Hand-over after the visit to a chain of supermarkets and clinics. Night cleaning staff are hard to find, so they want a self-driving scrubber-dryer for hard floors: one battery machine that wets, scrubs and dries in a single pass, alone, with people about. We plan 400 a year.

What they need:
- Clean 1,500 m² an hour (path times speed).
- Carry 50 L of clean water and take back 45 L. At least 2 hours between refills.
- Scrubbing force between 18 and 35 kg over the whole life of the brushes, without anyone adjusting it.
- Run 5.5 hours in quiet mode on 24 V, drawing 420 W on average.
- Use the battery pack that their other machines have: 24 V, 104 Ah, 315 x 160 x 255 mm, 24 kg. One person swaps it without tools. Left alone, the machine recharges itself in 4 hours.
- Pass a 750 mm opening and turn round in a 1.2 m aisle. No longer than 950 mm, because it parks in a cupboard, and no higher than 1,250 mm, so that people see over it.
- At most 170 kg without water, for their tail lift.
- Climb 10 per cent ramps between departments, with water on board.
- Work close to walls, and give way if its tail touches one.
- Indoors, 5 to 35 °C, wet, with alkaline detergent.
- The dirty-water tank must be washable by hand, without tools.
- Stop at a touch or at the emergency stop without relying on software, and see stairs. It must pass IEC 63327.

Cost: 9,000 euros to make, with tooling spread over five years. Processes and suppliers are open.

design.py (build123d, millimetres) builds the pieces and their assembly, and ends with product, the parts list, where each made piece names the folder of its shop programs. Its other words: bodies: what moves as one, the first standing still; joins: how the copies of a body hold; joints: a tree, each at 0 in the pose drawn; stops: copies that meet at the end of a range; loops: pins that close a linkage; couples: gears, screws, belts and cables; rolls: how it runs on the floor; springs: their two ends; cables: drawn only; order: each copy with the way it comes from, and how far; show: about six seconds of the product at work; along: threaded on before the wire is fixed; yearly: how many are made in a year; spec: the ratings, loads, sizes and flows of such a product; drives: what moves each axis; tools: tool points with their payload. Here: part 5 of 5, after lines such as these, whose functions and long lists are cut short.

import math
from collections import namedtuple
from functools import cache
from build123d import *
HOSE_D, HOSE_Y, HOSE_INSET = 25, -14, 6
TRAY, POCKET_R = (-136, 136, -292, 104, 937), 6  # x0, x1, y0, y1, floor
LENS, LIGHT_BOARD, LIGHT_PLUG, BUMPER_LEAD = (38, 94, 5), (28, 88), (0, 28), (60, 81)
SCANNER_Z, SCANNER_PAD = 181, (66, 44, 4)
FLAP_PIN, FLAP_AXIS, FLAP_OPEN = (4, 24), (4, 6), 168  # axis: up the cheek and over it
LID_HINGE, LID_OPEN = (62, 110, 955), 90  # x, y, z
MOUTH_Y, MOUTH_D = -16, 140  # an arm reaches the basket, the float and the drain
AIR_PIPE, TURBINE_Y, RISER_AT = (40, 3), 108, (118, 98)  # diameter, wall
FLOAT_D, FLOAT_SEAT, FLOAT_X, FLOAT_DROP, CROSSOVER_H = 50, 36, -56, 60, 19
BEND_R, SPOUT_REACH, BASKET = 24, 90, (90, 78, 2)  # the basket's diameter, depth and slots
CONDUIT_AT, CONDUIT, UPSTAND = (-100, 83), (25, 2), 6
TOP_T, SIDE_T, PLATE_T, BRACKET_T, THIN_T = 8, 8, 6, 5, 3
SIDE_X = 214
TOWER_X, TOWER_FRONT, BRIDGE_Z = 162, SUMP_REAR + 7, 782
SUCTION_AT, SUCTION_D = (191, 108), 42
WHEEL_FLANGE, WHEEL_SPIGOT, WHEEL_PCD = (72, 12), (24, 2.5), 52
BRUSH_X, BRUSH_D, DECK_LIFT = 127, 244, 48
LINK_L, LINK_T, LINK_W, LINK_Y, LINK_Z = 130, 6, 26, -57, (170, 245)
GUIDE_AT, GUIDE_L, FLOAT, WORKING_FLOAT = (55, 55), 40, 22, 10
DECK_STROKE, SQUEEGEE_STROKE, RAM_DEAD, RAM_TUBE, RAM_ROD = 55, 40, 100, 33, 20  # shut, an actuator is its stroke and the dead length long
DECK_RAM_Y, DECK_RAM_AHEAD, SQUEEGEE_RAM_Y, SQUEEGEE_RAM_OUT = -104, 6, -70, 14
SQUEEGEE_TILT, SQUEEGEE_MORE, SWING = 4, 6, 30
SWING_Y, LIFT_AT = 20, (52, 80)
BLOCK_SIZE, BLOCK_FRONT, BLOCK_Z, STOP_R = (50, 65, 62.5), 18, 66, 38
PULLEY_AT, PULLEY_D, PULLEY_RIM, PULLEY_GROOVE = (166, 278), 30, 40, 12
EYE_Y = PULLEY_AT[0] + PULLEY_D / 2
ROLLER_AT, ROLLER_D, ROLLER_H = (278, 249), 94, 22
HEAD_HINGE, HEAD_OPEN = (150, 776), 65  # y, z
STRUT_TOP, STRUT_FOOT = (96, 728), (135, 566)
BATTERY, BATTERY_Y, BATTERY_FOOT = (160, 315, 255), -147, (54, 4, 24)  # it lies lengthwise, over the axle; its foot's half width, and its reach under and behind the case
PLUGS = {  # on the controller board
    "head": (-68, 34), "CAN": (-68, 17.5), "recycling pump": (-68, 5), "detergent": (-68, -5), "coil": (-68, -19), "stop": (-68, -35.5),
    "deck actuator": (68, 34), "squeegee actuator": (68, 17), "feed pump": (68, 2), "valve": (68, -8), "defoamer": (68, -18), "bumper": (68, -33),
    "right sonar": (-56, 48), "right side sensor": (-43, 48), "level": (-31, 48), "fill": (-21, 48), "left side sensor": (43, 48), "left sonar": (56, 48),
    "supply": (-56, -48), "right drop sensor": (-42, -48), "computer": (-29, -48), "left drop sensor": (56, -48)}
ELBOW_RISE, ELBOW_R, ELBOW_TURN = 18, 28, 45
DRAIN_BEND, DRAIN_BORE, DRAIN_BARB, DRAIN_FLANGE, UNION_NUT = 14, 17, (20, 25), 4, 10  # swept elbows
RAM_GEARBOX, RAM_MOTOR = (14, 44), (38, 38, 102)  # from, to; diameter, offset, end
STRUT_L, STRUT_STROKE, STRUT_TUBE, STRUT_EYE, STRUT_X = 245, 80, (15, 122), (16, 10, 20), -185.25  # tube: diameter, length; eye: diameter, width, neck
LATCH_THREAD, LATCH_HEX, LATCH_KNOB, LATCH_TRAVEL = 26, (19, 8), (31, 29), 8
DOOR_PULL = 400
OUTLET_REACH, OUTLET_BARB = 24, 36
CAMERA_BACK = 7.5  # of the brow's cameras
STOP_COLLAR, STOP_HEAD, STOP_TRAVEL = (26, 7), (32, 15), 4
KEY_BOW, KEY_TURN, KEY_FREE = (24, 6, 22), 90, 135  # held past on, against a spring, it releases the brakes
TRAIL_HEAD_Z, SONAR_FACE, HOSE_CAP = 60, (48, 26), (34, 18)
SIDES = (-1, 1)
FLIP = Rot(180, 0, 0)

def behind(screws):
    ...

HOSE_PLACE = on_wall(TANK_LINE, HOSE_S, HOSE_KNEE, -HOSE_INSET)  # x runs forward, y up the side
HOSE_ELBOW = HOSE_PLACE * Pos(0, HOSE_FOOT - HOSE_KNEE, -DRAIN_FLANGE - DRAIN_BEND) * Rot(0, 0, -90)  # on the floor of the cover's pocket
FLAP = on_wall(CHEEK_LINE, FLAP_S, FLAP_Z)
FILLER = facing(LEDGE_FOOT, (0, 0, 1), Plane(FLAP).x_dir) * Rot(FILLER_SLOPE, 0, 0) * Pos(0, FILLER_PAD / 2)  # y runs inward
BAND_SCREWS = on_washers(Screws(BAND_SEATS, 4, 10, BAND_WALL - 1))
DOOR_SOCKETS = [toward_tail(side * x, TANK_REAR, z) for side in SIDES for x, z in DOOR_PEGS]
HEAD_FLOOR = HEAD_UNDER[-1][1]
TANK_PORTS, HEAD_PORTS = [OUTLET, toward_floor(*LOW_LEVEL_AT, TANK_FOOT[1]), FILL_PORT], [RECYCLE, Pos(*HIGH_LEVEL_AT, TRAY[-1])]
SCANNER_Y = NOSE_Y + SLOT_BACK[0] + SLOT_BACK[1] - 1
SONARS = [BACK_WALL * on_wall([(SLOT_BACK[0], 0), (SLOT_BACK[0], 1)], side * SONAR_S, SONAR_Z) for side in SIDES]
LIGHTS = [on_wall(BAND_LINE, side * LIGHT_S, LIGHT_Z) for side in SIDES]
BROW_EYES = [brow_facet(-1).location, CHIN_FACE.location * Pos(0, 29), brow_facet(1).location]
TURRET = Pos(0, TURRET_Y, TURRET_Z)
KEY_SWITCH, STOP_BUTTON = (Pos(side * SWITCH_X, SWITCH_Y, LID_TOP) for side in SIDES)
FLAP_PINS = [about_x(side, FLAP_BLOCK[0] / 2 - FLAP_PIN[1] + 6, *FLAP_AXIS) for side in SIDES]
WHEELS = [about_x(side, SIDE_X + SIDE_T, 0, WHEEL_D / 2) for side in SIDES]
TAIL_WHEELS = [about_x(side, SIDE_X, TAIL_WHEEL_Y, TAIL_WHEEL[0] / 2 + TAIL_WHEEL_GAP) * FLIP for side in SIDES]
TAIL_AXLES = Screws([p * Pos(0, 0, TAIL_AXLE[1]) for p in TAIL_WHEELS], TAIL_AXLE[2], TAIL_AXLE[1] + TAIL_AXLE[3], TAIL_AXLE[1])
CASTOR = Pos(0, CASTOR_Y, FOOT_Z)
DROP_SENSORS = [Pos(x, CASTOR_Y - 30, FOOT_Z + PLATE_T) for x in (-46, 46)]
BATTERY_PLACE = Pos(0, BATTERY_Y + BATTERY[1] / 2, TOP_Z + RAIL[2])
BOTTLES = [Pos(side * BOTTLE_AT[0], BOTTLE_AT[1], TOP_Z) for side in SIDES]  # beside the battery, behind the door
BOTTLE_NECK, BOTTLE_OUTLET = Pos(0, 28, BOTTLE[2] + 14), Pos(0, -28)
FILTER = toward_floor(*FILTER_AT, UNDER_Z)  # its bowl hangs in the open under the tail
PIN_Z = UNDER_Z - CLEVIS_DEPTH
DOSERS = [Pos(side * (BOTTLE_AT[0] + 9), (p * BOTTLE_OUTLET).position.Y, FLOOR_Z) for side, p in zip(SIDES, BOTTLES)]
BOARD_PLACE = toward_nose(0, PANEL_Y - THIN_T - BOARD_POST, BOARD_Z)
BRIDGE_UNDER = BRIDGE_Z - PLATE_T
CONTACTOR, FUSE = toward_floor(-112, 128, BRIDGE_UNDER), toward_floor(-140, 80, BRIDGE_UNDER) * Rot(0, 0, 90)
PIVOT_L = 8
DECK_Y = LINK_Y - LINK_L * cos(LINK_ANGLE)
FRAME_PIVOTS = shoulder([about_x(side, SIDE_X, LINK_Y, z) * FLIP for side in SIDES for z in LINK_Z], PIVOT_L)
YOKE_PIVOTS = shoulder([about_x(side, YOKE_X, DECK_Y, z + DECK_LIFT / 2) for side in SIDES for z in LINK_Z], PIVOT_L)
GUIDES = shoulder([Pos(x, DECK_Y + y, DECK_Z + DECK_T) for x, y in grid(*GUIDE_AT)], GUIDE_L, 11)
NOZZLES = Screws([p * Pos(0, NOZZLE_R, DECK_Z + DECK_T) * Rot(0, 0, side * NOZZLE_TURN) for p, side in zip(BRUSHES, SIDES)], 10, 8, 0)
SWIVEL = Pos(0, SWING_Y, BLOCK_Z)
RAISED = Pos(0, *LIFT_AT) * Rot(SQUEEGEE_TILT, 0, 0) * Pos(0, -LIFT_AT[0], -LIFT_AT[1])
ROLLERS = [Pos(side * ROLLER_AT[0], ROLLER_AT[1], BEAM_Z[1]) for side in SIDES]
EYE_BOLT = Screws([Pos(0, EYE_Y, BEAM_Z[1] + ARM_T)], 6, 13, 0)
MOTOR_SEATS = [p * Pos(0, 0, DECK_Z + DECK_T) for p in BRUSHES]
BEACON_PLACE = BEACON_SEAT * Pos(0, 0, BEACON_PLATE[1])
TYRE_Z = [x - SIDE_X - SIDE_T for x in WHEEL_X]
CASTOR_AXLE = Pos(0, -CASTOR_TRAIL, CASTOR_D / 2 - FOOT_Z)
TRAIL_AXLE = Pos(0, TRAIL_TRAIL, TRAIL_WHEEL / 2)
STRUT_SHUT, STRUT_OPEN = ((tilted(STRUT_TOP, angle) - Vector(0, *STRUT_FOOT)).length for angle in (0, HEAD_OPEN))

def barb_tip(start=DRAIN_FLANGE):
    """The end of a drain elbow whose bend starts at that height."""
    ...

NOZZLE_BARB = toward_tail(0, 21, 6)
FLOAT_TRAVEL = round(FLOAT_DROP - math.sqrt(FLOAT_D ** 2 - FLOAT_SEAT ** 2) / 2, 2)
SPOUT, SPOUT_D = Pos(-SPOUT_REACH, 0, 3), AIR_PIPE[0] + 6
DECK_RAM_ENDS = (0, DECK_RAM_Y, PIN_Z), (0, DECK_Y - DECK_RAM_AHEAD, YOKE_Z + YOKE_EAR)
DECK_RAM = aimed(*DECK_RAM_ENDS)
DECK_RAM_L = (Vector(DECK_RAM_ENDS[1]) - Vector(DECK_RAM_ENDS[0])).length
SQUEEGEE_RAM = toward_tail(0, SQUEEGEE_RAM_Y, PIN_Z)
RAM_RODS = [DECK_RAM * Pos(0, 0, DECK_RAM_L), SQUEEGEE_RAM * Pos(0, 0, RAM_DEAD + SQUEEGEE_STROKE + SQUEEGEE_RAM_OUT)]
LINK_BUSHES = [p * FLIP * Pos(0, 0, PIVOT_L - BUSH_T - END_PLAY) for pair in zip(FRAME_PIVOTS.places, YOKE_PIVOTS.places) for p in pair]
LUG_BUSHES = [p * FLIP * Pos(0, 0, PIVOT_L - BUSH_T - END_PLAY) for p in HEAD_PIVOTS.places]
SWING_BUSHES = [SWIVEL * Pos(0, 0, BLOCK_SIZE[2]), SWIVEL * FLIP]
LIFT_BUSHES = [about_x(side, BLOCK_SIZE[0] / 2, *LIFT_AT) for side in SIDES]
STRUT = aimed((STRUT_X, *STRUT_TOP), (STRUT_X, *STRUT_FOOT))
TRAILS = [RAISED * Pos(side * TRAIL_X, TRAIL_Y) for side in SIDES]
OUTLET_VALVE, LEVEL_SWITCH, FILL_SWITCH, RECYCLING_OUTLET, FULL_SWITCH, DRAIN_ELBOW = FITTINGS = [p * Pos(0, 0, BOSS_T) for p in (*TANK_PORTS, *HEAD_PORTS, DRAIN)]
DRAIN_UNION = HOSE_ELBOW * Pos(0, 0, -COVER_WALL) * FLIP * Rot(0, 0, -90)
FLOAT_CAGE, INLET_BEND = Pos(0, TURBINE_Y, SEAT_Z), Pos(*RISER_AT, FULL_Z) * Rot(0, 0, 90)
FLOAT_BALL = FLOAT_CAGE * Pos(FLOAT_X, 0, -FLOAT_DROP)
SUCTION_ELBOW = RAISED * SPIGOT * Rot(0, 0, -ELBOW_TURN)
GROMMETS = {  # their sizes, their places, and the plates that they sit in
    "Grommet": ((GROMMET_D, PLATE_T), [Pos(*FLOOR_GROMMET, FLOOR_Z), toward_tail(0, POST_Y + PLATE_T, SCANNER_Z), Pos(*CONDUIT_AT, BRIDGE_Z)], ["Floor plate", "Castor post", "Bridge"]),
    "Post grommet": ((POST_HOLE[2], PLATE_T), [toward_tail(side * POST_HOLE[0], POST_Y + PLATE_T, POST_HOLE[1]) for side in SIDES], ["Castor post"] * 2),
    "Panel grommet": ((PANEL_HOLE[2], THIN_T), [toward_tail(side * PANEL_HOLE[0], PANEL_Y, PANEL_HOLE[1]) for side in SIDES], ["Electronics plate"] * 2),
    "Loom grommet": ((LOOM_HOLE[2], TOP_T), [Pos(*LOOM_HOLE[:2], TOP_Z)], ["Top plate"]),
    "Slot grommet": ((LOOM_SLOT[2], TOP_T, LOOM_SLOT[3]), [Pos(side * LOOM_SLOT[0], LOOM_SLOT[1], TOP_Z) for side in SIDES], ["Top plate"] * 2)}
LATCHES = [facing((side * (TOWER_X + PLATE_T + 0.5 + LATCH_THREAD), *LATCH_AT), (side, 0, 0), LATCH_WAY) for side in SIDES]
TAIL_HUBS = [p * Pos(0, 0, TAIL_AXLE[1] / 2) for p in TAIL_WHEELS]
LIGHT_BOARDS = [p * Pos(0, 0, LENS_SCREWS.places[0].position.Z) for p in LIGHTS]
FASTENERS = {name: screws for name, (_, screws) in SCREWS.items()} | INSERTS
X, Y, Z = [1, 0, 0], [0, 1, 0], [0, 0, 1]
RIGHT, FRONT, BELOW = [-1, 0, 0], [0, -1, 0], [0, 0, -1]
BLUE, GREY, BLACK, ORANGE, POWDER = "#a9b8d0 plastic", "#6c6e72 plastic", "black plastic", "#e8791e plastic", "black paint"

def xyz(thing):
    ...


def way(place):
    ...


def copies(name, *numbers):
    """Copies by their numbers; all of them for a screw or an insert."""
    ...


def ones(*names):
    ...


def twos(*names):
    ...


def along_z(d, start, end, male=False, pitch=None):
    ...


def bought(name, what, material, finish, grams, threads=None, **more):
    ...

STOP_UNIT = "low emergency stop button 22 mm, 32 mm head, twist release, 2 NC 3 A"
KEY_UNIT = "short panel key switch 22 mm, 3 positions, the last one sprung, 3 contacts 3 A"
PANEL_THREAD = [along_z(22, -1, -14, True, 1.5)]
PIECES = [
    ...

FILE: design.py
    bought("Stop switch", STOP_UNIT, "pa6", "#e0d818 plastic", 24, PANEL_THREAD), bought("Stop button", STOP_UNIT, "pa6", "#d81820 plastic", 9),
    bought("Key switch", KEY_UNIT, "zinc alloy", "chrome", 34, PANEL_THREAD), bought("Key", KEY_UNIT, "zinc alloy", BLACK, 18),
    bought("Panel nut", "fixing ring M22 x 1.5", "pa6", "grey plastic", 3, [along_z(22, 0, 6, pitch=1.5)])]

HANDS = {1: "right", 2: "left"}
LINK_NAMES = [f"{level} {hand} link" for hand in HANDS.values() for level in ("lower", "upper")]
BODIES = {
    "frame": ["Top plate-1"],
    **{f"{hand} wheel": [f"Wheel rotor-{n}", f"Tyre-{n}"] for n, hand in HANDS.items()},
    **{f"{hand} tail wheel": [f"Tail wheel-{n}"] for n, hand in HANDS.items()},
    "castor": ["Castor fork-1"], "castor wheels": ["Castor wheels-1"],
    **{name: [f"Link-{n}", *copies("Link bush", 2 * n - 1, 2 * n)] for n, name in enumerate(LINK_NAMES, 1)},
    "yoke": ["Deck yoke-1", *twos("Yoke ear"), "Clevis pin-3", "Pin clip-3", *copies("Yoke pivot")],
    "deck": [*ones("Deck plate", "Splash skirt"), *twos("Brush motor", "Nozzle"), *copies("Deck guide"), *copies("Deck spring", 1, 2, 3, 4), *copies("Guide nut", 1, 2, 3, 4), *copies("Skirt screw"), *copies("Motor screw")],
    **{f"{hand} brush": [*(f"{name}-{n}" for name in ("Brush shaft", "Shaft key", "Brush hub", "Hub washer", "Hub screw", "Brush", "Brush plate")),
                         *(copy for name in ("Drive lug", "Hub magnet") for copy in copies(name, 3 * n - 2, 3 * n - 1, 3 * n))] for n, hand in HANDS.items()},
    "deck actuator": ["Actuator-1"], "deck rod": ["Actuator rod-1"], "squeegee rod": ["Squeegee actuator rod-1"], "pulley": ["Pulley-1"],
    "swivel": [*ones("Swivel block", "Stop screw"), *twos("Swing bush", "Lift bush")],
    "squeegee": [*ones("Squeegee arm", "Lift pin", "Lift clip", "Eye bolt", "Eye nut", "Squeegee beam", "Suction elbow", "Front blade", "Rear blade", "Front strap", "Rear strap"),
                 *twos("Squeegee knob", "Roller pin", "Trail bracket", "Trail stem", "Trail nut", "Trail knob"), *copies("Roller washer", 1, 2, 3, 4), *copies("Strap screw"), *copies("Trail screw")],
    **{f"{hand} {body}": [f"{name}-{n}"] for n, hand in HANDS.items() for body, name in (("roller", "Wall roller"), ("trail fork", "Trail fork"), ("trail wheels", "Trail wheels"))},
    "head": [*ones("Recovery tank", "Head lug left", "Head lug right", "Strut top pin", "Top spacer", "Suction riser", "Standpipe", "Conduit", "Float cage", "Inlet bend", "Debris basket",
                   "Drain boss", "Drain elbow", "Drain seal", "Full switch", "Recycling outlet", "Junction box", "Tank cap", "Cap seal", "Band", "Cheek panel left", "Cheek panel right",
                   "Flap block", "Brow", "Brow cap", "Chin camera", "Lidar", "Beacon plate", "Beacon base", "Beacon dome"),
             *copies("Tank prop", 1, 2, 3), *copies("Tank boss", 4, 5), *copies("Port seal", 4, 5), *copies("Panel socket", *range(1, 7)), *copies("Band washer", 1, 2, 3, 4),
             *twos("Lug bush", "Latch body", "Latch nut", "Light lens", "Light board", "Flap pin", "Side camera", "Hinge base"),
             *(copy for name in ("Head insert", "Lug insert", "Lug screw", "Band screw", "Lens screw", "Block screw", "Brow screw", "Turret screw", "Beacon screw", "Top screw") for copy in copies(name))],
    "strut tube": ["Gas spring tube-1"], "strut rod": ["Gas spring rod-1"], "flap": ["Fill flap-1"], "float": ["Float ball-1"], "door": ["Battery door-1"],
    **{f"{hand} latch": [f"Latch pin-{n}"] for n, hand in HANDS.items()},
    "lid": [*ones("Lid", "Touch screen", "Key switch", "Stop switch"), *twos("Hinge leaf", "Panel nut"), *copies("Leaf screw"), *copies("Screen screw")],
    "key": ["Key-1"], "stop button": ["Stop button-1"]}


def join(how, base, others):
    return [[other, base, how] for other in others]


JOINS = [
    *join("weld", "Top plate-1", [*twos("Side plate", "Castor rib", "Pulley ear", "Tower side"), *copies("Actuator ear", 1, 2, 3, 4), *ones("Castor post", "Hanger left", "Hanger right", "Tail plate")]),
    *join("weld", "Floor plate-1", twos("Side plate")), *join("weld", "Castor post-1", twos("Castor rib")), *join("weld", "Bridge-1", twos("Tower side")),
    *join("weld", "Deck yoke-1", twos("Yoke ear")),
    # The bosses are spin-welded into the tanks, the pipes and the props welded in by hot gas, all of them tight
    *join("weld", "Clean tank-1", copies("Tank boss", 1, 2, 3)),
    *join("weld", "Recovery tank-1", [*copies("Tank boss", 4, 5), *copies("Tank prop", 1, 2, 3), *ones("Drain boss", "Suction riser", "Standpipe", "Conduit")]),
    *join("press", "Clean tank-1", [*copies("Tank insert"), *copies("Clip insert"), *copies("Door insert"), "Filler cap-1"]),
    *join("press", "Recovery tank-1", [*copies("Head insert"), *copies("Lug insert"), *copies("Panel socket", *range(1, 7)), "Cap seal-1"]),
    ["Cap seal-1", "Tank cap-1", "press"], ["Float cage-1", "Standpipe-1", "press"], ["Inlet bend-1", "Suction riser-1", "press"], ["Debris basket-1", "Inlet bend-1", "snap"],
    *join("press", "Cheek panel right-1", copies("Panel socket", 1, 2, 3)), *join("press", "Cheek panel left-1", copies("Panel socket", 4, 5, 6)),
    *join("snap", "Front cover-1", twos("Sonar")), *join("snap", "Bridge-1", ["Hose cuff-1"]), *join("snap", "Squeegee beam-1", ["Suction elbow-1"]),
    *([f"{name}-{n}", plate, "press"] for name, (_, _, plates) in GROMMETS.items() for n, plate in enumerate(ones(*plates), 1)),
    *([f"Bottle stopper-{n}", f"Additive bottle-{n}", "press"] for n in (1, 2)), *join("press", "Electronics plate-1", twos("Clinch nut")), *join("press", "Flap block-1", twos("Flap pin")),
    *join("press", "Swivel block-1", twos("Swing bush", "Lift bush")), *join("press", "Drain hose-1", ["Hose elbow-1"]),
    *join("press", "Head lug right-1", ["Lug bush-1"]), *join("press", "Head lug left-1", ["Lug bush-2"]),
    *(row for n in range(1, 5) for row in join("press", f"Link-{n}", copies("Link bush", 2 * n - 1, 2 * n))),
    *(row for n in HANDS for how, name in (("press", "Drive lug"), ("glue", "Hub magnet")) for row in join(how, f"Brush hub-{n}", copies(name, 3 * n - 2, 3 * n - 1, 3 * n))),
    *(row for n in HANDS for row in join("magnet", f"Brush plate-{n}", copies("Hub magnet", 3 * n - 2, 3 * n - 1, 3 * n))),
    *join("glue", "Bridge-1", twos("Air gasket")), *join("glue", "Front cover-1", ["Bumper-1"]), *join("glue", "Band-1", twos("Light lens")),
    *join("glue", "Brow-1", [*twos("Side camera"), "Chin camera-1"]), *join("clamp", "Drain hose-1", [*copies("Hose clip", 1, 2, 3), "Hose clamp-1"]),
    *join("clamp", "Squeegee actuator-1", twos("Tube clamp"))]


def hinge(name, on, moves, at, axis, **more):
    return {"name": name, "type": "hinge", "on": on, "moves": moves, "at": xyz(at), "axis": axis, **more}


def slide(name, on, moves, place, **more):
    return {"name": name, "type": "slide", "on": on, "moves": moves, "at": xyz(place), "axis": way(place), **more}


def deck_stroke(drop):
    """How far the deck's actuator runs out to lower the yoke so far."""
    rise = DECK_LIFT / 2 - drop
    return round(math.hypot(LINK_Y - math.sqrt(LINK_L ** 2 - rise ** 2) - DECK_RAM_AHEAD - DECK_RAM_Y, DECK_RAM_ENDS[1][2] - drop - PIN_Z) - DECK_RAM_L, 2)


CABLE_RATIO = round(math.radians(EYE_Y - LIFT_AT[0]), 2)  # mm of lift cable for a degree of the squeegee's tilt
JOINTS = [
    *(hinge(f"{hand} wheel", "frame", f"{hand} wheel", WHEELS[n - 1] * Pos(0, 0, sum(TYRE_Z) / 2), X) for n, hand in HANDS.items()),
    *(hinge(f"{hand} tail wheel", "frame", f"{hand} tail wheel", TAIL_HUBS[n - 1], X) for n, hand in HANDS.items()),
    hinge("castor swivel", "frame", "castor", CASTOR * Pos(0, 0, -15), Z), hinge("castor wheels", "castor", "castor wheels", CASTOR * CASTOR_AXLE, X),
    *(hinge(name, "frame", name, p * Pos(0, 0, -PIVOT_L / 2), X) for name, p in zip(LINK_NAMES, FRAME_PIVOTS.places)),
    hinge("yoke", LINK_NAMES[3], "yoke", YOKE_PIVOTS.places[3] * Pos(0, 0, -PIVOT_L / 2), X),
    hinge("actuator pivot", "frame", "deck actuator", DECK_RAM, X),
    slide("deck lift", "deck actuator", "deck rod", RAM_RODS[0], range=[0, round(RAM_DEAD + 2 * DECK_STROKE - DECK_RAM_L, 2)]),
    slide("deck float", "yoke", "deck", GUIDES.places[0], range=[0, FLOAT]),
    *(hinge(f"{hand} brush", "deck", f"{hand} brush", MOTOR_SEATS[n - 1], Z) for n, hand in HANDS.items()),
    # Once the blades are down the rod runs on by 17 to its end switch, 26 short of the pulley, and slackens the cable, so that the squeegee floats and swings; this range leaves that out
    slide("squeegee lift", "frame", "squeegee rod", RAM_RODS[1], range=[-CABLE_RATIO * SQUEEGEE_MORE, CABLE_RATIO * SQUEEGEE_TILT]),
    hinge("pulley", "frame", "pulley", (0, *PULLEY_AT), X),
    hinge("squeegee swing", "frame", "swivel", SWIVEL * Pos(0, 0, BLOCK_SIZE[2] / 2), Z, range=[-SWING, SWING], holds_by="load"),
    hinge("squeegee tilt", "swivel", "squeegee", (0, *LIFT_AT), X, range=[-SQUEEGEE_TILT, SQUEEGEE_MORE]),
    *(joint for n, hand in HANDS.items() for joint in (
        hinge(f"{hand} roller", "squeegee", f"{hand} roller", RAISED * ROLLERS[n - 1] * Pos(0, 0, ROLLER_H / 2), way(RAISED)),
        hinge(f"{hand} trail swivel", "squeegee", f"{hand} trail fork", TRAILS[n - 1] * Pos(0, 0, TRAIL_HEAD_Z - 7), way(RAISED), holds_by="load"),
        hinge(f"{hand} trail wheels", f"{hand} trail fork", f"{hand} trail wheels", TRAILS[n - 1] * TRAIL_AXLE, X))),
    slide("battery door", "frame", "door", DOOR_SOCKETS[0], range=[0, DOOR_PULL], comes_out=True, holds_by=["Battery door-1", "Door socket-1"]),
    *(slide(f"{hand} latch", "head", f"{hand} latch", LATCHES[n - 1], range=[0, LATCH_TRAVEL], after={"battery door": DOOR_PULL}, holds_by=[f"Latch pin-{n}", f"Latch body-{n}"]) for n, hand in HANDS.items()),
    slide("float", "head", "float", FLOAT_BALL, range=[0, FLOAT_TRAVEL], holds_by="load"),
    hinge("head tilt", "frame", "head", (0, *HEAD_HINGE), RIGHT, range=[0, HEAD_OPEN], after={"battery door": DOOR_PULL, "right latch": LATCH_TRAVEL, "left latch": LATCH_TRAVEL}),  # drained first
    hinge("strut pivot", "head", "strut tube", STRUT, X),
    slide("strut", "strut tube", "strut rod", STRUT, range=[0, round(STRUT_OPEN - STRUT_SHUT, 2)]),
    hinge("fill flap", "head", "flap", FLAP * Pos(0, *FLAP_AXIS), way(FLAP * Rot(0, -90, 0)), range=[0, FLAP_OPEN], holds_by=["Fill flap-1", "Flap pin-1"]),
    hinge("lid", "head", "lid", (0, *LID_HINGE[1:]), RIGHT, range=[0, LID_OPEN], holds_by=["Hinge leaf-1", "Hinge base-1"]),
    hinge("key", "lid", "key", KEY_SWITCH, Z, range=[0, KEY_FREE]),
    slide("stop button", "lid", "stop button", STOP_BUTTON * FLIP, range=[0, STOP_TRAVEL], holds_by=["Stop button-1", "Stop switch-1"])]


def put(names, towards, travel, **more):
    return [{"put": names if isinstance(names, list) else [names], "from": towards, "travel": travel, **more}]


def led(names, *path):
    """A step of several straight moves, from its place outward."""
    return [{"put": names if isinstance(names, list) else [names], "path": [xyz(move) for move in path]}]


def each_along(name, places, travel, first=1):
    """Copies that come in along their places' z; those that come the same way go in together."""
    steps = {}
    for n, place in enumerate(places, first):
        steps.setdefault(tuple(way(place)), []).append(f"{name}-{n}")
    return [step for towards, names in steps.items() for step in put(names, list(towards), travel)]


def drive(name, first=1, last=None):
    """The steps that put in a screw's or an insert's copies."""
    return each_along(name, FASTENERS[name].places[first - 1:last], FASTENERS[name].length + 3, first)


def group(name, first, *steps):
    return [{"group": name, "steps": [{"put": first if isinstance(first, list) else [first]}, *(step for some in steps for step in some)]}]


def sealed(name, *seals):
    """A fitting with its O-ring, which is stretched over the thread."""
    return group(name.lower(), name, *([{"put": [seal], "in_place": "opened"}] for seal in seals))


def lined(*names):
    """The steps that put in these grommets."""
    return [step for name in names for step in each_along(name, GROMMETS[name][1], 12)]


def pinned(n, *more):
    """A clevis pin, with the rest of its way in, and its clip."""
    return led(f"Clevis pin-{n}", (40, 0, 0), *more) + put(f"Pin clip-{n}", FRONT, 12)


def from_below(names, drop, forward):
    """Up between the castor and the floor plate."""
    return led(names, (0, 0, -drop), (0, -forward, 0), (0, 0, -280))


def through_mouth(names, middle, drop):
    """Down through the recovery tank's mouth, across under its roof, and up into place."""
    return led(names, (0, 0, -drop), (-middle.position.X, MOUTH_Y - middle.position.Y, 0), (0, 0, 200))


BEAM_UP, BEAM_DOWN, BEAM_BACK, BEAM_AHEAD = (way(RAISED * Rot(angle, 0, 0)) for angle in (0, 180, -90, 90))

# Medium thread locker goes on every shoulder screw, and on the screws of wheels, castor, motors, hubs, turbine and squeegee.
ORDER = [step for steps in [
    # the welded frame
    [{"put": ["Top plate-1"]}], put([*copies("Actuator ear", 1, 2, 3, 4), *twos("Pulley ear")], BELOW, 20), put(twos("Side plate"), BELOW, 20), put("Floor plate-1", BELOW, 90), put("Castor post-1", BELOW, 20),
    put(twos("Castor rib"), BELOW, 210), put(ones("Hanger left", "Hanger right"), BELOW, 20), put("Tail plate-1", Y, 30),
    put(twos("Tower side"), Z, 20), put("Bridge-1", Z, 20), lined("Grommet", "Post grommet", "Loom grommet", "Slot grommet"),
    # drives, water and power under the top plate
    put("Brush driver-1", X, 20), put("Wheel driver-1", RIGHT, 20), drive("Driver screw"),
    *(led([f"{name}-{n}" for name in ("Wheel stator", "Wheel rotor", "Tyre")], (side * (WHEEL_SPIGOT[1] + 0.3), 0, 0), (0, 0, -200)) for n, side in zip(HANDS, SIDES)), drive("Wheel screw"),
    put(ones("Castor plate", "Castor fork", "Castor wheels"), BELOW, 20), drive("Castor screw"), put(twos("Drop sensor"), Z, 35), put(twos("Side drop sensor"), BELOW, 20),
    put(twos("Tail wheel"), BELOW, 90), each_along("Tail axle", TAIL_AXLES.places, 60), each_along("Tail nut", [p * FLIP for p in TAIL_WHEELS], 12),
    from_below("Tube clamp-1", 70, 130), from_below(ones("Squeegee actuator", "Squeegee actuator rod"), 40, 160), pinned(2, (0, 0, -280)), from_below("Tube clamp-2", 80, 130), put(twos("Clamp screw"), BELOW, 220),
    put("Pulley-1", BELOW, 300), pinned(4, (140, 0, 0), (0, 120, 0)),
    group("swivel", "Swivel block-1", each_along("Swing bush", SWING_BUSHES, 20), each_along("Lift bush", LIFT_BUSHES, 12), drive("Stop screw")),
    put("@swivel", BELOW, 20), put("Swing pin-1", BELOW, 90), put("Swing nut-1", Z, 20),
    from_below(twos("Dosing pump"), -1, 190), put([*twos("Pump"), "Solenoid valve-1"], FRONT, 70), drive("Unit screw", 1, 10),
    led("Recycling filter-1", (0, 0, -120), (0, 100, 0)), drive("Filter screw"),
    put("Converter-1", BELOW, 280), drive("Bracket screw"),
    group("turbine", "Vacuum turbine-1", put("Air seal-1", Z, 10)), put(["@turbine", *ones("Contactor", "Main fuse", "Hose cuff")], BELOW, 20), drive("Turbine screw"), drive("Unit screw", 11), put(twos("Air gasket"), Z, 20),
    put(twos("Battery rail"), Z, 20), drive("Rail screw"), drive("Battery stop"), led(twos("Additive bottle"), (0, 0, 24), (0, 130, 0)), drive("Bottle screw"), put(twos("Bottle stopper"), Z, 30),
    put("Dock block-1", Y, 20), put("Static wire-1", RIGHT, 3), drive("Plate screw", 5),
    group("electronics", "Electronics plate-1", put(twos("Clinch nut"), Z, 5), lined("Panel grommet"), put("Computer-1", Y, 20), drive("Plate screw", 1, 4),
          put("Front camera-1", FRONT, 20), put("Camera funnel-1", FRONT, 20), drive("Sensor screw", 1, 4),
          put([*copies("Board post", *range(1, 7)), *twos("Cover post")], FRONT, 12), put(twos("Post nut"), Y, 10), put("Controller board-1", FRONT, 50), drive("Board screw")),
    put("@electronics", FRONT, 120), drive("Panel screw"),
    # the brush deck
    put(["Actuator-1", "Actuator rod-1"], BELOW, 40), pinned(1, (0, 0, -280)),
    *(group(f"hub {n}", f"Brush hub-{n}", put([copy for name in ("Drive lug", "Hub magnet") for copy in copies(name, 3 * n - 2, 3 * n - 1, 3 * n)], BELOW, 25)) for n in HANDS),
    group("yoke", "Deck yoke-1", put(twos("Yoke ear"), Z, 20)),
    group("deck", "Deck plate-1", put(twos("Nozzle"), Z, 12), put(twos("Brush motor", "Brush shaft"), Z, 40), drive("Motor screw"), put("Splash skirt-1", BELOW, 40), drive("Skirt screw"), put(twos("Shaft key"), X, 8),
          put(["@hub 1", "@hub 2"], BELOW, 50), put(twos("Hub washer"), BELOW, 30), drive("Hub screw"), put(copies("Deck spring", 1, 2, 3, 4), Z, 20),
          put("@yoke", Z, 175), drive("Deck guide"), put(copies("Guide nut", 1, 2, 3, 4), BELOW, 10)),
    put("@deck", BELOW, 260), pinned(3, (0, 130, 0), (0, 0, -200)),
    *(group(name, f"Link-{n}", each_along("Link bush", LINK_BUSHES[2 * n - 2:2 * n], 10, 2 * n - 1)) for n, name in enumerate(LINK_NAMES, 1)),
    put([f"@{name}" for name in LINK_NAMES], FRONT, 170), drive("Link pivot"), drive("Yoke pivot"),
    # the clean tank and the covers
    *(sealed(name, f"Port seal-{n}") for n, name in enumerate(ones("Outlet valve", "Level switch", "Fill switch", "Recycling outlet", "Full switch"), 1)), sealed("Drain elbow-1", "Drain seal-1"),
    group("clean tank", "Clean tank-1", drive("Tank insert"), drive("Clip insert"), drive("Door insert"), each_along("Tank boss", TANK_PORTS, 16),
          put(["@outlet valve-1", "@fill switch-1"], Y, 50), put("@level switch-1", BELOW, 60), put("Filler cap-1", way(FILLER), 12), put(copies("Door socket", 1, 2, 3, 4), Y, 12),
          put(copies("Hose clip", 1, 2, 3), way(HOSE_PLACE), 25), drive("Clip screw")),
    put("@clean tank", Z, 520), *(led(f"{name}-{2 * n - 1}", (0, 0, -28), (side * 80, 0, 0)) for n, side in zip(HANDS, SIDES) for name in ("Tank washer", "Tank bolt")),
    *(led(copies(name, 2, 4), (0, 0, -60), (0, -160, 0)) for name in ("Tank washer", "Tank bolt")),
    put("Arch cover left-1", [1, 0.6, 0], 150), put("Arch cover right-1", [-1, 0.6, 0], 150), drive("Cover screw", 3),
    group("drain hose", "Drain hose-1", put("Hose clamp-1", way(HOSE_ELBOW * barb_tip() * FLIP), 20), put("Hose elbow-1", way(HOSE_ELBOW * barb_tip() * FLIP), 30)),
    put("@drain hose", way(HOSE_PLACE), 45), led("Drain union-1", Vector(way(DRAIN_UNION)) * (UNION_NUT - 1.5), (0, -330, 0)),
    group("front cover", "Front cover-1", put("Bumper-1", FRONT, 150), put(ones("Scanner", "Scanner dome"), FRONT, 100), drive("Sensor screw", 5), each_along("Sonar", SONARS, 18)),
    put("@front cover", FRONT, 420), drive("Front screw"), drive("Slot screw"), drive("Cover screw", 1, 2),
    # the head
    *(group(f"light {n}", f"Light lens-{n}", put(f"Light board-{n}", way(LIGHTS[n - 1] * FLIP), 10), drive("Lens screw", 2 * n - 1, 2 * n)) for n in HANDS),
    group("band", "Band-1", put(["@light 1", "@light 2"], Y, 30)),
    group("turret", "Lidar-1", put("Beacon plate-1", Z, 20), drive("Turret screw"), put(ones("Beacon base", "Beacon dome"), Z, 20), drive("Beacon screw")),
    group("brow cap", "Brow cap-1", put("@turret", Z, 20), drive("Top screw", 8)),
    group("brow", "Brow-1", *(put(name, way(place * FLIP), 4) for name, place in zip(("Side camera-1", "Chin camera-1", "Side camera-2"), BROW_EYES)), put("@brow cap", Z, 40), drive("Brow screw")),
    group("flap", "Flap block-1", put("Fill flap-1", way(FLAP), 20), each_along("Flap pin", [FLAP * p for p in FLAP_PINS], 30)),
    group("lid", "Lid-1", put("Touch screen-1", Z, 30), drive("Screen screw"), put(ones("Key switch", "Key", "Stop switch", "Stop button"), Z, 45), put(twos("Panel nut"), BELOW, 40),
          put(twos("Hinge base", "Hinge leaf"), BELOW, 20), drive("Leaf screw")),
    *(group(f"{hand} lug", f"Head lug {hand}-1", each_along("Lug bush", LUG_BUSHES[n - 1:n], 10, n)) for n, hand in HANDS.items()),
    group("tank cap", "Tank cap-1", put("Cap seal-1", BELOW, 16)),
    group("head", "Recovery tank-1", drive("Head insert"), drive("Lug insert"), each_along("Tank boss", HEAD_PORTS, 16, 4), put("Drain boss-1", Y, 16), put("Conduit-1", BELOW, 155), put(copies("Tank prop", 1, 2, 3), Z, 345),
          through_mouth(ones("Float cage", "Float ball"), FLOAT_CAGE * Pos(FLOAT_X / 2, 0), 19), put("Standpipe-1", BELOW, 125),
          through_mouth("Inlet bend-1", INLET_BEND * Pos(-SPOUT_REACH / 2, 0), 22), put("Suction riser-1", BELOW, 100), through_mouth("Debris basket-1", INLET_BEND * SPOUT, 10),
          put(["@full switch-1", "@tank cap", "Junction box-1"], Z, 75), drive("Top screw", 7, 7),
          put(["@right lug", "@left lug"], BELOW, 20), drive("Lug screw"), put("@band", FRONT, 150), each_along("Band washer", BAND_SCREWS.places, 8), drive("Band screw"),
          put(copies("Panel socket", 1, 2, 3), RIGHT, 15), put(copies("Panel socket", 4, 5, 6), X, 15), put("Cheek panel left-1", X, 20), put("Cheek panel right-1", RIGHT, 20),
          put("@flap", way(FLAP), 20), drive("Block screw"), put("@brow", FRONT, 100), drive("Top screw", 1, 2), put("@lid", Z, 45), drive("Top screw", 3, 6)),
    put("@head", Z, 230), drive("Head pivot"), drive("Head stop"), put("@drain elbow-1", Y, 26), put("@recycling outlet-1", Y, 26),
    *(group(f"latch {n}", [f"Latch body-{n}", f"Latch pin-{n}"], put(f"Latch nut-{n}", [-side, 0, 0], 30)) for n, side in zip(HANDS, SIDES)), put("@latch 1", RIGHT, 20), put("@latch 2", X, 20),
    put(ones("Top spacer", "Foot spacer"), RIGHT, 10), led(ones("Gas spring tube", "Gas spring rod"), (-12, 0, 0), (0, 10, -14), (0, 120, 0)), drive("Strut top pin"), drive("Strut foot pin"),
    # battery, brushes and squeegee
    put("Battery-1", Y, 360), put(twos("Thumb screw"), Z, 18), put("Battery door-1", Y, 140), put(twos("Brush", "Brush plate"), BELOW, 36),
    group("arm", "Squeegee arm-1", put("Eye bolt-1", BEAM_UP, 16), put("Eye nut-1", BEAM_DOWN, 12)), put("@arm", BEAM_BACK, 170), put("Lift pin-1", X, 70), put("Lift clip-1", Y, 18),
    *(group(f"trail {n}", [f"Trail {name}-{n}" for name in ("stem", "fork", "wheels")], put(f"Trail nut-{n}", BEAM_UP, 24)) for n in HANDS),
    group("squeegee", "Squeegee beam-1", put("Front blade-1", BEAM_AHEAD, 20), put("Front strap-1", BEAM_AHEAD, 20), put("Rear blade-1", BEAM_BACK, 20),
          put("Rear strap-1", BEAM_BACK, 20), drive("Strap screw"), put(twos("Trail bracket"), BEAM_UP, 20), drive("Trail screw"), put(copies("Roller washer", 1, 3), BEAM_UP, 10),
          put(twos("Wall roller"), BEAM_UP, 20), put(copies("Roller washer", 2, 4), BEAM_UP, 10), drive("Roller pin"), put(["@trail 1", "@trail 2"], BEAM_DOWN, 20), put(twos("Trail knob"), BEAM_UP, 16)),
    put("@squeegee", BEAM_BACK, 150), put(twos("Squeegee knob"), BEAM_UP, 20), led("Suction elbow-1", Vector(BEAM_UP) * 45, (0, 130, 0))] for step in steps]


def cable(d, *stations, finish="black rubber"):
    """A cable through points; a body's name among them holds for the points after it."""
    body, stops = "frame", []
    for station in stations:
        if isinstance(station, str):
            body = station
        else:
            stops.append((body, Vector(getattr(station, "position", station))))
    legs = [(b - a).normalized() for (_, a), (_, b) in zip(stops, stops[1:])]
    return {"d": d, "finish": finish, "through": [[body, xyz(at), xyz((a + b).normalized())] for (body, at), a, b in zip(stops, [legs[0], *legs], [*legs, legs[-1]])]}


def lane(points, across, over=0, side=1):
    """One cable's place in a bundle that follows these points; side -1 mirrors it."""
    return [(side * (x + across), y + over, z + over) for x, y, z in points]


def riser(x, y, z):
    """One cable's place in the bundle that climbs from under the top plate to the bridge."""
    return [(-194 + x, 112 + y, 290 - y), (-191 + x, 136 + y, 303 - y), (-190 + x, 142 + y, 340), (-194 + x, 146 + y / 2, 500 + z), (-186 + x / 3, 152, 600 + z), (-160, 157, 645 + z)]


def from_plug(name, across, over, count=None):
    """From a plug of the controller board down through the top plate and back under it."""
    plug = (BOARD_PLACE * Pos(*PLUGS[name], 9)).position
    side = 1 if plug.X > 0 else -1
    return [plug, plug + Vector(side * 5, -13, -4), plug + Vector(side * 22, -17, -20), *lane(TRUNK[plug.Z < 400:count], across, over, side)]


TRUNK = [(92, -398, 372), (99, -386, 335), (97, -368, 305), (90, -333, 294), (72, -285, 297), (64, -230, 301), (54, -115, 301)]
SWEEP = [(-62, -40, 307), (-110, 8, 309.5), (-168, 30, 309.5), (-190, 70, 308)]
# Under the bridge the head's looms hang in a loop, which pays out the 85 that the head takes as it tilts.
TO_CONDUIT = lambda x, y=0: [(-118, 160 - x, 655 + x), (-80 + x / 2, 140, 644 + x), (-72 + x, 106 + y, 656), (-90 + x, 85 + y, 702),
                             Pos(*CONDUIT_AT) * Pos(x, y, BRIDGE_UNDER), "head", *(Pos(*CONDUIT_AT) * Pos(x, y, z) for z in (HEAD_FLOOR + 10, TRAY[-1] + UPSTAND))]
PAST_SCREEN = lambda x, z: ["head", (-122 + x / 2, 68, 945 + z), (-123 + x / 2, 20, 943 + z), (-123 + x / 2, -75, 943 + z)]
TO_BROW = lambda x, z: [*PAST_SCREEN(x, z), (-104 + x, -190, 942 + z), (-40 + x, -268, 950 + z / 2), (x, -300, 954), (x, -325, 954)]
TO_LID = lambda y: ["head", (-82, 84 + y, 944), (-40, 86 + y, 942), (-5, 88 + y, 942), "lid"]
BATTERY_POST = lambda x: BATTERY_PLACE * Pos(x - 48, BATTERY[1] / 2 - 52, BATTERY[2] + 16)
OUTLET_BARB_TIPS = [OUTLET_VALVE * Pos(0, OUTLET_BARB, OUTLET_REACH), RECYCLING_OUTLET * Pos(0, 0, OUTLET_REACH + OUTLET_BARB)]
PUMP_TEE, DOCK_TEE = (172, -44, 272), (130, 130, 270)
# From the valve to each brush the hose stands in a loop, which bends on three diameters or more as the deck sinks.
FEED_LOOPS = [[(-26, -20, 176), (-26, -20, 186), (-24, -29, 212), (-19, -53, 228), (-14, -85, 222), (-15, -101, 194), "deck", (-27, -101, 163), (-49, -92, 139), (-78, -86, 122)],
              [(-26, -4, 176), (-26, -4, 186), (-19, -6, 211), (4, -12, 228), (36, -24, 234), (60, -38, 218), (69, -50, 187), "deck", (72, -62, 155), (83, -78, 127)]]
# The head's two hoses fall all the way, and lie in bights behind the battery door, which they pay out as the head tilts
# The drain hose runs along the hinge and slides through the right tower's window; the recycling hose hangs free behind the left tower.
DRAIN_BIGHT = [(37, 68, 623), (5, 74, 622), (-11, 73, 622), (-48, 61, 622), "frame", (-71, 59, 621), (-86, 61, 621), (-108, 70, 621), (-136, 84, 620), (-197, 99, 618),
               (-224, 107, 597), (-235, 116, 561), (-231, 123, 536), (-217, 127, 514), (-190, 121, 489), (-176, 108, 465), (-173, 99, 441), (-177, 95, 420), (-187, 95, 402),
               (-225, 103, 366), (-234, 103, 349)]
RECYCLING_BIGHT = [(135, 119, 623), (132, 142, 621), "frame", (124, 161, 612), (115, 173, 594), (114, 177, 574), (123, 177, 554), (141, 176, 541), (170, 171, 537), (196, 159, 535),
                   (218, 146, 533), (241, 124, 531), (256, 102, 515), (257, 89, 486), (240, 93, 453), (223, 117, 427), (209, 144, 401), (197, 158, 364)]
RED, CLEAR = "red rubber", "clear"

# Electrics
# 24 V: battery (104 Ah, 100 A) through the 100 A fuse. Behind the contactor it feeds both drivers (16 mm2); before it, each through a 10 A fuse, the controller board (8 A) and the converter (2.5 mm2).
# Every cable but the battery's red and black ones holds all the cores of its unit, the return too; the returns meet at the brush driver's minus stud
# 12 V, 10 A: converter to the computer, which feeds the lidars, the screen and (5 V by USB) the cameras. 5 V, 0.5 A: made on the controller board for its logic, the potentiometers, the sonars and the drop sensors.
# Wheel driver: each hub motor's phases (15 A, 34 A peak), encoder and brake, in one cable. Brush driver: both brush motors (15 A, 30 A peak) and the turbine (21 A). CAN joins drivers, board and computer.
# Controller board: bridges for both actuators (1.5 A), and inputs for their potentiometers; switches for two pumps (1 A), two dosing pumps, the valve, the beacon, the lights and the contactor's coil;
# an input of its own for each sonar, drop sensor and level switch. The fill switch ends a fill at the dock; the full switch stops the turbine.
# Stop circuit, in two channels and a cable of its own: each contact of the stop button, with one of the bumper's, holds one of two force-guided relays, the first from plus (through the key), the second to minus.
# Their contacts lie in series, and feed the contactor's coil, the drivers' precharge and torque enable, the bridges, the pumps and the valve. The board reads back both relays and the contactor before it starts.
# So button and bumper cut every drive, the brakes fall in and the valve shuts; the computer stays on. Nothing bridges the bumper. The key's second contact switches the converter.
# Held past on, against its spring, the key opens its first contact, keeps the second shut, and with the third feeds the wheel driver's brake release, through cores beside the CAN: the robot can then be pushed free. The open contactor leaves that driver dead, so its release input must pass the brakes' current itself.
# The dock's contacts charge the battery at 30 A through its fused charge port, which the protection board keeps dead until the dock feeds it.
# The motors' watts are ratings; their drivers run them lower. Quiet mode, for which the run time holds: turbine 150 W, brushes 140, traction 60, electronics and pumps 70. Flat out it takes 900 W, for about 2.8 h.
CABLES = [
    cable(8, BATTERY_POST(-14), (-72, 110, 624), (-110, 112, 648), (-124, 86, 690), (-140, 66, 725), (-140, 66, 746), finish=RED),
    cable(8, (-140, 94, 746), (-140, 94, 716), (-136, 98, 700), (-120, 111, 690), (-105, 125, 699), (-101, 128, 714), finish=RED),
    cable(8, (-123, 128, 714), (-130, 138, 682), *riser(-9, 6, 18)[::-1], (-203, 85, 280), (-203, 66, 280), finish=RED),
    cable(8, BATTERY_POST(14), (-46, 118, 628), (-92, 134, 626), (-128, 152, 626), *riser(0, 10, -18)[::-1], (-194, 85, 268), (-194, 66, 268)),
    cable(6, FUSE * Pos(-7, -13, 30), (-130, 90, 728), (-148, 112, 708), *riser(9, 6, 27)[::-1], *lane(SWEEP, 8)[::-1], *from_plug("supply", 7, 5)[::-1]),
    cable(5, FUSE * Pos(7, -13, 30), (-130, 76, 728), (-150, 82, 716), (-154, 112, 706), *riser(13, -2, 34)[::-1], (-178, 70, 309), (-160, 0, 306), (-150, -37, 306)),
    cable(5, (-112, 147, 740), (-128, 158, 715), *riser(-12, -4, 40)[::-1], *lane(SWEEP, 14)[::-1], *from_plug("coil", 7, 0)[::-1]),
    cable(10, (-20, 201, 270), (-26, 176, 268), (-42, 128, 260), (-84, 102, 256), (-134, 106, 262), (-170, 132, 282), (-182, 146, 308), *riser(8, 4, -28)[2:], (-124, 148, 634), (-86, 126, 636), (-56, 118, 626), BATTERY_POST(0)),
    cable(12, (-184, 20, 224), (-100, 24, 224), (100, 24, 224), (184, 20, 224)),
    cable(7, (-186, 66, 292), (-190, 92, 287), *riser(-3, -7, 9), (-100, 150, 665), (-55, 128, 675), (-39, 122, 678)),
    cable(8, (-SIDE_X - 3, 0, 100), (-170, -4, 106), (-60, -22, 118), (60, -22, 118), (140, 4, 112), (172, 14, 112), (189, 14, 133), (192, 14, 162)),
    cable(8, (SIDE_X + 3, 0, 100), (203, 1, 103), (194, 5, 120), (196, 5, 145), (198, 5, 162)),
    cable(8, (-196, -26, 280), (-190, -62, 262), (-160, -92, 222), (-132, -106, 238), "deck", (-BRUSH_X, DECK_Y + 45, 255)),
    cable(8, (-196, -26, 262), (-170, -62, 232), (-60, -78, 206), (80, -92, 206), (122, -106, 232), "deck", (BRUSH_X, DECK_Y + 45, 255)),
    cable(5, *from_plug("CAN", -7, -5), (-70, -50, 278), (-140, -10, 280), (-184, 0, 285)),
    cable(5, *from_plug("deck actuator", -7, -5, 6), (50, -178, 292), "deck actuator", *(DECK_RAM * Pos(x, RAM_MOTOR[1], 29) for x in (34, 20))),
    cable(5, *from_plug("squeegee actuator", -7, 0), (44, -75, 280), (36, -48, 258), SQUEEGEE_RAM * Pos(20, RAM_MOTOR[1], 29)),
    cable(4, *from_plug("feed pump", -2, -5), (46, -70, 268), (50, -30, 220), (66, -6, 195)),
    cable(4, *from_plug("recycling pump", -2, -9), (-62, -70, 270), (-70, -26, 220), (-76, -6, 195)),
    cable(4, *from_plug("valve", -7, 5), (38, -70, 262), (22, -34, 212), (6, -16, 192)),
    *(cable(4, *from_plug(name, -2, 0), (side * 70, -50, 286), (side * 146, 6, 272), (side * 170, 52, 222), (side * 168, 72, 186), p * Pos(side * 20, 0, 40))
      for name, side, p in zip(("detergent", "defoamer"), SIDES, DOSERS)),
    cable(3, *from_plug("level", 2, -9, 6), (-68, -150, 296), (-98, -116, 298), (-128, -112, 302), LEVEL_SWITCH * Pos(0, 0, 6)),
    cable(3, *from_plug("fill", 10, -3), *lane(SWEEP, 18), *riser(-10, 0, 0)[:4], (-212, 132, 620), (-228, 108, 664), FILL_SWITCH * Pos(0, 0, 6)),
    *(cable(3, *from_plug(name, 3, -8, 4), (side * 104, -308, 284), (side * 124, -296, 245), SONARS[side > 0] * Pos(0, 0, -12)) for name, side in (("right sonar", -1), ("left sonar", 1))),
    *(cable(3, *from_plug(name, 8, -8, 4), (side * 96, -310, 275), (side * 84, -314, 160), (side * 74, -345, 128), (side * 56, -395, 126), DROP_SENSORS[side > 0] * Pos(0, -15, 2))
      for name, side in (("right drop sensor", -1), ("left drop sensor", 1))),
    *(cable(3, *from_plug(name, 8, 6, 4), (side * 112, -302, 304), (side * 176, -262, 308), (side * 228, -200, 309), (side * 268, -152, 309), (side * 274, -134, 309))
      for name, side in (("right side sensor", -1), ("left side sensor", 1))),
    cable(4, *from_plug("bumper", 8, 2, 4), (102, -308, 275), (90, -314, 150), (80, -360, 112), (62, -430, 83), (BUMPER_LEAD[0], -456, BUMPER_LEAD[1])),
    cable(5, (50, -356, 370), (58, -354, 352), (90, -358, 338), (99, -353, 312), (92, -333, 304), (82, -300, 290), (66, -268, 225), (28, -272, 192), (0, -312, SCANNER_Z), (0, SCANNER_Y, SCANNER_Z)),
    cable(4, (45, -388, 332), (60, -388, 340), (62, -374, 350), (64, -358, 356), (64, -356, 370)),
    cable(4, (-64, -356, 370), (-64, -358, 356), (-62, -374, 350), (-48, -400, 352), *from_plug("computer", 0, 0, 0)[1::-1]),
    cable(5, (-40, -356, 370), (-50, -354, 350), (-90, -352, 336), (-102, -350, 314), (-95, -333, 301), (-82, -280, 309), (-74, -150, 309), (-100, -104, 306), (-104, -87, 306)),
    cable(9, *from_plug("head", -3, 3), *lane(SWEEP, -1), *riser(-6, -2, -9), *TO_CONDUIT(-5)),
    cable(9, (-30, -356, 370), (-44, -358, 346), (-86, -360, 339), (-96, -357, 316), (-86, -330, 298), (-66, -270, 306), (-58, -115, 310), *lane(SWEEP, -10), *riser(4, -3, 0), *TO_CONDUIT(5)),
    cable(4, *from_plug("stop", 3, 8), *lane(SWEEP, -18), *riser(0, -9, -16), *TO_CONDUIT(0, 7)),
    cable(5, *TO_LID(-6), (14, 78, 945), (18, 66, 947)),
    cable(4, *TO_LID(0), (96, 82, 944), (119, 62, 945), (120, 36, 945), (120, -40, 945), (120, -66, 945), (106, -78, 945), (80, -77, 945), (40, -76, 945), (-10, -80, 941), (-36, -90, 933), KEY_SWITCH * Pos(0, 7.5, -30)),
    cable(4, *TO_LID(5), (100, 86, 944), (125, 62, 945), (127, 36, 945), (127, -42, 945), (126, -68, 945), (110, -85, 945), (86, -90, 943), (66, -103, 935), STOP_BUTTON * Pos(7.5, 0, -30)),
    cable(3, *PAST_SCREEN(16, 8), (-96, -138, 944), (0, -158, 941), (92, -150, 942), FULL_SWITCH * Pos(0, -15, 3)),
    cable(4, *TO_BROW(0, 0), (0, -346, 954), TURRET),
    cable(3, *TO_BROW(14, 4)[:-1], (19, -312, 954), (29, -320, 955), (34, -323, 962), (34, -324, 990), BEACON_PLACE * Pos(34, 34)),
    *(cable(3, *TO_BROW(side * 12, 0), (side * 50, -362, 952), (side * 76, -380, 942), BROW_EYES[side + 1] * Pos(0, 0, -CAMERA_BACK)) for side in SIDES),
    cable(3, *TO_BROW(-4, 4), (-16, -385, 951), (-16, -408, 928), (-6, -412, 906), BROW_EYES[1] * Pos(0, 0, -CAMERA_BACK)),
    *(cable(3, *TO_BROW(side * 8, 2), (side * 20, -385, 951), (side * 22, -406, 925), (side * 8, -404, 886), (side * 5, -393, 874), (side * 30, -381, 872), (side * 66, -368, 869), (side * 100, -350, 860), LIGHT_BOARDS[side > 0] * Pos(*LIGHT_PLUG, -3))
      for side in SIDES),
    # The squeegee's lift cable; a swaged loop at each end goes through the rod's eye and the eye bolt
    cable(2.5, "squeegee rod", RAM_RODS[1] * Pos(0, 0, 10), "frame", *(Pos(0, *PULLEY_AT) * Rot(-angle, 0, 0) * Pos(0, 0, PULLEY_D / 2) for angle in (0, 30, 60, 90)),
          "squeegee", RAISED * EYE_BOLT.places[0] * Pos(0, 0, 36), finish="stainless steel"),
    # Suction and drain hoses. These two and the recycling hose are ribbed against kinking, and the suction hose stretches with the squeegee's swing; they are drawn smooth
    cable(SUCTION_D, "squeegee", SUCTION_ELBOW * Pos(44, 0, ELBOW_RISE + ELBOW_R), SUCTION_ELBOW * Pos(84, 0, ELBOW_RISE + ELBOW_R), "frame", (150, 172, 150), (185, 122, 230), (*SUCTION_AT, 320), (194, 106, 580), (170, 101, 665),
          (122, 98, 725), (*RISER_AT, BRIDGE_UNDER - 24)),
    cable(HOSE_D, "head", DRAIN_ELBOW * barb_tip(), *DRAIN_BIGHT, (-240, 98, 309), (-243, 86, 290), (-245, 66, 277), (-246, 42, 272), DRAIN_UNION * barb_tip(UNION_NUT)),
    # Water: tank, feed pump, valve, brushes; recovery tank, filter, recycling pump, valve; dock; additives.
    # The pumps' own valves stop backflow. Each of these barbs has a hose clamp, and a tee stands where two hoses meet; neither is drawn
    *(cable(11, *stations, finish=CLEAR) for stations in [
        [OUTLET_BARB_TIPS[0], (240, 103, 290), (248, 70, 276), (256, 10, 284), (250, -34, 290), (228, -50, 290), (208, -50, 290), PUMP_TEE, (142, -24, 236), (137, -18, 210)],
        [(137, 14, 210), (132, 13, 230), (100, 10, 248), (56, 2, 234), (30, -3, 200), (26, -4, 176)],
        *([*loop, p * NOZZLE_BARB * Pos(0, 0, 12), p * NOZZLE_BARB] for loop, p in zip(FEED_LOOPS, NOZZLES.places)),
        ["head", OUTLET_BARB_TIPS[1], *RECYCLING_BIGHT, (187, 154, 325), (174, 150, 288), DOCK_TEE,
         (40, 92, 264), (-48, 60, 280), (-80, 72, 289), FILTER * Pos(14, 50, 28)],
        [FILTER * Pos(-14, 50, 28), (-113, 70, 287), (-118, 42, 272), (-132, 19, 240), (-137, 14, 210)],
        [(-137, -18, 210), (-132, -18, 228), (-100, -18, 245), (-40, -20, 230), (4, -20, 220), (23, -20, 197), (26, -20, 176)],
        [(-15, 201, 250), (-20, 176, 244), (-14, 130, 230), (24, 60, 222), (62, -14, 234), (116, -46, 262), PUMP_TEE],
        [(15, 201, 250), (26, 180, 250), (70, 152, 258), DOCK_TEE]]),
    *(cable(6, bottle * BOTTLE_OUTLET * Pos(0, 0, -20), doser * Pos(-side * 9, 0, 80), finish=CLEAR) for side, bottle, doser in zip(SIDES, BOTTLES, DOSERS)),
    cable(6, DOSERS[0] * Pos(-9, 0, 80), (-141, 66, 236), (-112, 46, 240), (-20, 24, 216), (24, 10, 214), (38, -8, 198), (38, -12, 176), finish=CLEAR),
    cable(6, DOSERS[1] * Pos(9, 0, 80), (149, 82, 238), (168, 108, 250), finish=CLEAR)]  # the defoamer goes into the suction hose

product = {
    "name": "Autonomous scrubber-dryer",
    "yearly": 400,
    "pieces": {name: entry for piece in PIECES for name, entry in piece.items()},
    "bodies": BODIES,
    "joins": JOINS,
    "joints": JOINTS,
    "stops": [{"joint": joint, "at": at, "between": ones(*pair)} for joint, at, *pair in [
        ("deck float", 0, "Deck guide", "Deck yoke"), ("deck float", FLOAT, "Brush motor", "Deck yoke"),
        ("squeegee swing", -SWING, "Stop screw", "Floor plate"), ("squeegee swing", SWING, "Stop screw", "Floor plate"),
        ("head tilt", 0, "Recovery tank", "Clean tank"), ("head tilt", HEAD_OPEN, "Head stop", "Head lug right"),
        ("battery door", 0, "Battery door", "Door socket"), ("right latch", 0, "Latch pin", "Latch body"), ("float", 0, "Float ball", "Float cage"), ("float", FLOAT_TRAVEL, "Float ball", "Float cage"),
        ("lid", 0, "Lid", "Recovery tank"), ("lid", LID_OPEN, "Hinge leaf", "Hinge base"), ("fill flap", 0, "Fill flap", "Filler cap")]],
    "loops": [*({"between": [name, "yoke"], "at": xyz(p * Pos(0, 0, -PIVOT_L / 2)), "axis": X} for name, p in zip(LINK_NAMES[:3], YOKE_PIVOTS.places)),
              {"between": ["deck rod", "yoke"], "at": xyz(DECK_RAM_ENDS[1]), "axis": X}, {"between": ["strut rod", "frame"], "at": [STRUT_X, *STRUT_FOOT], "axis": X}],
    "couples": [{"follows": "squeegee tilt", "drive": "squeegee lift", "ratio": -1 / CABLE_RATIO, "cable": True}],
    "springs": [{"copy": f"Deck spring-{n}", "from": ["deck", xyz(p)], "to": ["yoke", xyz(p * Pos(0, 0, GUIDE_L - PLATE_T))]} for n, p in enumerate(behind(GUIDES), 1)],
    "rolls": {"along": FRONT, "wheels": [["right wheel", "Tyre-1"], ["left wheel", "Tyre-2"], ["castor wheels", "Castor wheels-1"]]},
    "drives": [
        *({"joint": f"{hand} wheel", "by": [f"Wheel stator-{n}", f"Wheel rotor-{n}"], "rated": 20, "peak": 45, "speed": 573, "brake": True} for n, hand in HANDS.items()),
        *({"joint": f"{hand} brush", "by": [f"Brush motor-{n}", f"Brush shaft-{n}"], "rated": 12, "peak": 24, "speed": 1080} for n, hand in HANDS.items()),
        *({"joint": joint, "by": ones(name, f"{name} rod"), "rated": 1500, "peak": 1500, "speed": 6, "brake": True} for joint, name in (("deck lift", "Actuator"), ("squeegee lift", "Squeegee actuator")))],
    "tools": [{"on": "Clean tank-1", "at": [0, -180, 470], "payload_kg": 50}, {"on": "Recovery tank-1", "at": [0, -110, 760], "payload_kg": 45}],  # the water, with both tanks full
    "cables": CABLES,
    "order": ORDER,
    "show": [{"move": {"key": KEY_TURN}, "seconds": 0.5},
             {"move": {"deck lift": deck_stroke(DECK_LIFT + WORKING_FLOAT), "deck float": WORKING_FLOAT, "squeegee lift": CABLE_RATIO * SQUEEGEE_TILT, "castor swivel": 180}, "seconds": 1.5},
             {"move": {"roll": 500, "right brush": 1080, "left brush": -1080, "squeegee swing": 15}, "seconds": 3},
             {"move": {"deck lift": 0, "deck float": 0, "squeegee lift": 0, "squeegee swing": 0}, "seconds": 1}],
    "spec": {"size": [860, 650, 1100], "grams": 150000, "volts": 24, "watts": 420, "run_hours": 5.5,
             "flows": [{"of": "water", "bar": 0.05, "in": xyz(FILLER * Pos(0, 0, -4)), "out": xyz(OUTLET_BARB_TIPS[0] * Pos(0, -4)), "bore": 6},
                       {"of": "air", "bar": 0.18, "in": [*RISER_AT, BRIDGE_UNDER - 20], "out": [0, TURBINE_Y, BRIDGE_Z - 3], "open": {"float": 0}, "shut": {"float": FLOAT_TRAVEL}, "bore": 30}]},
}
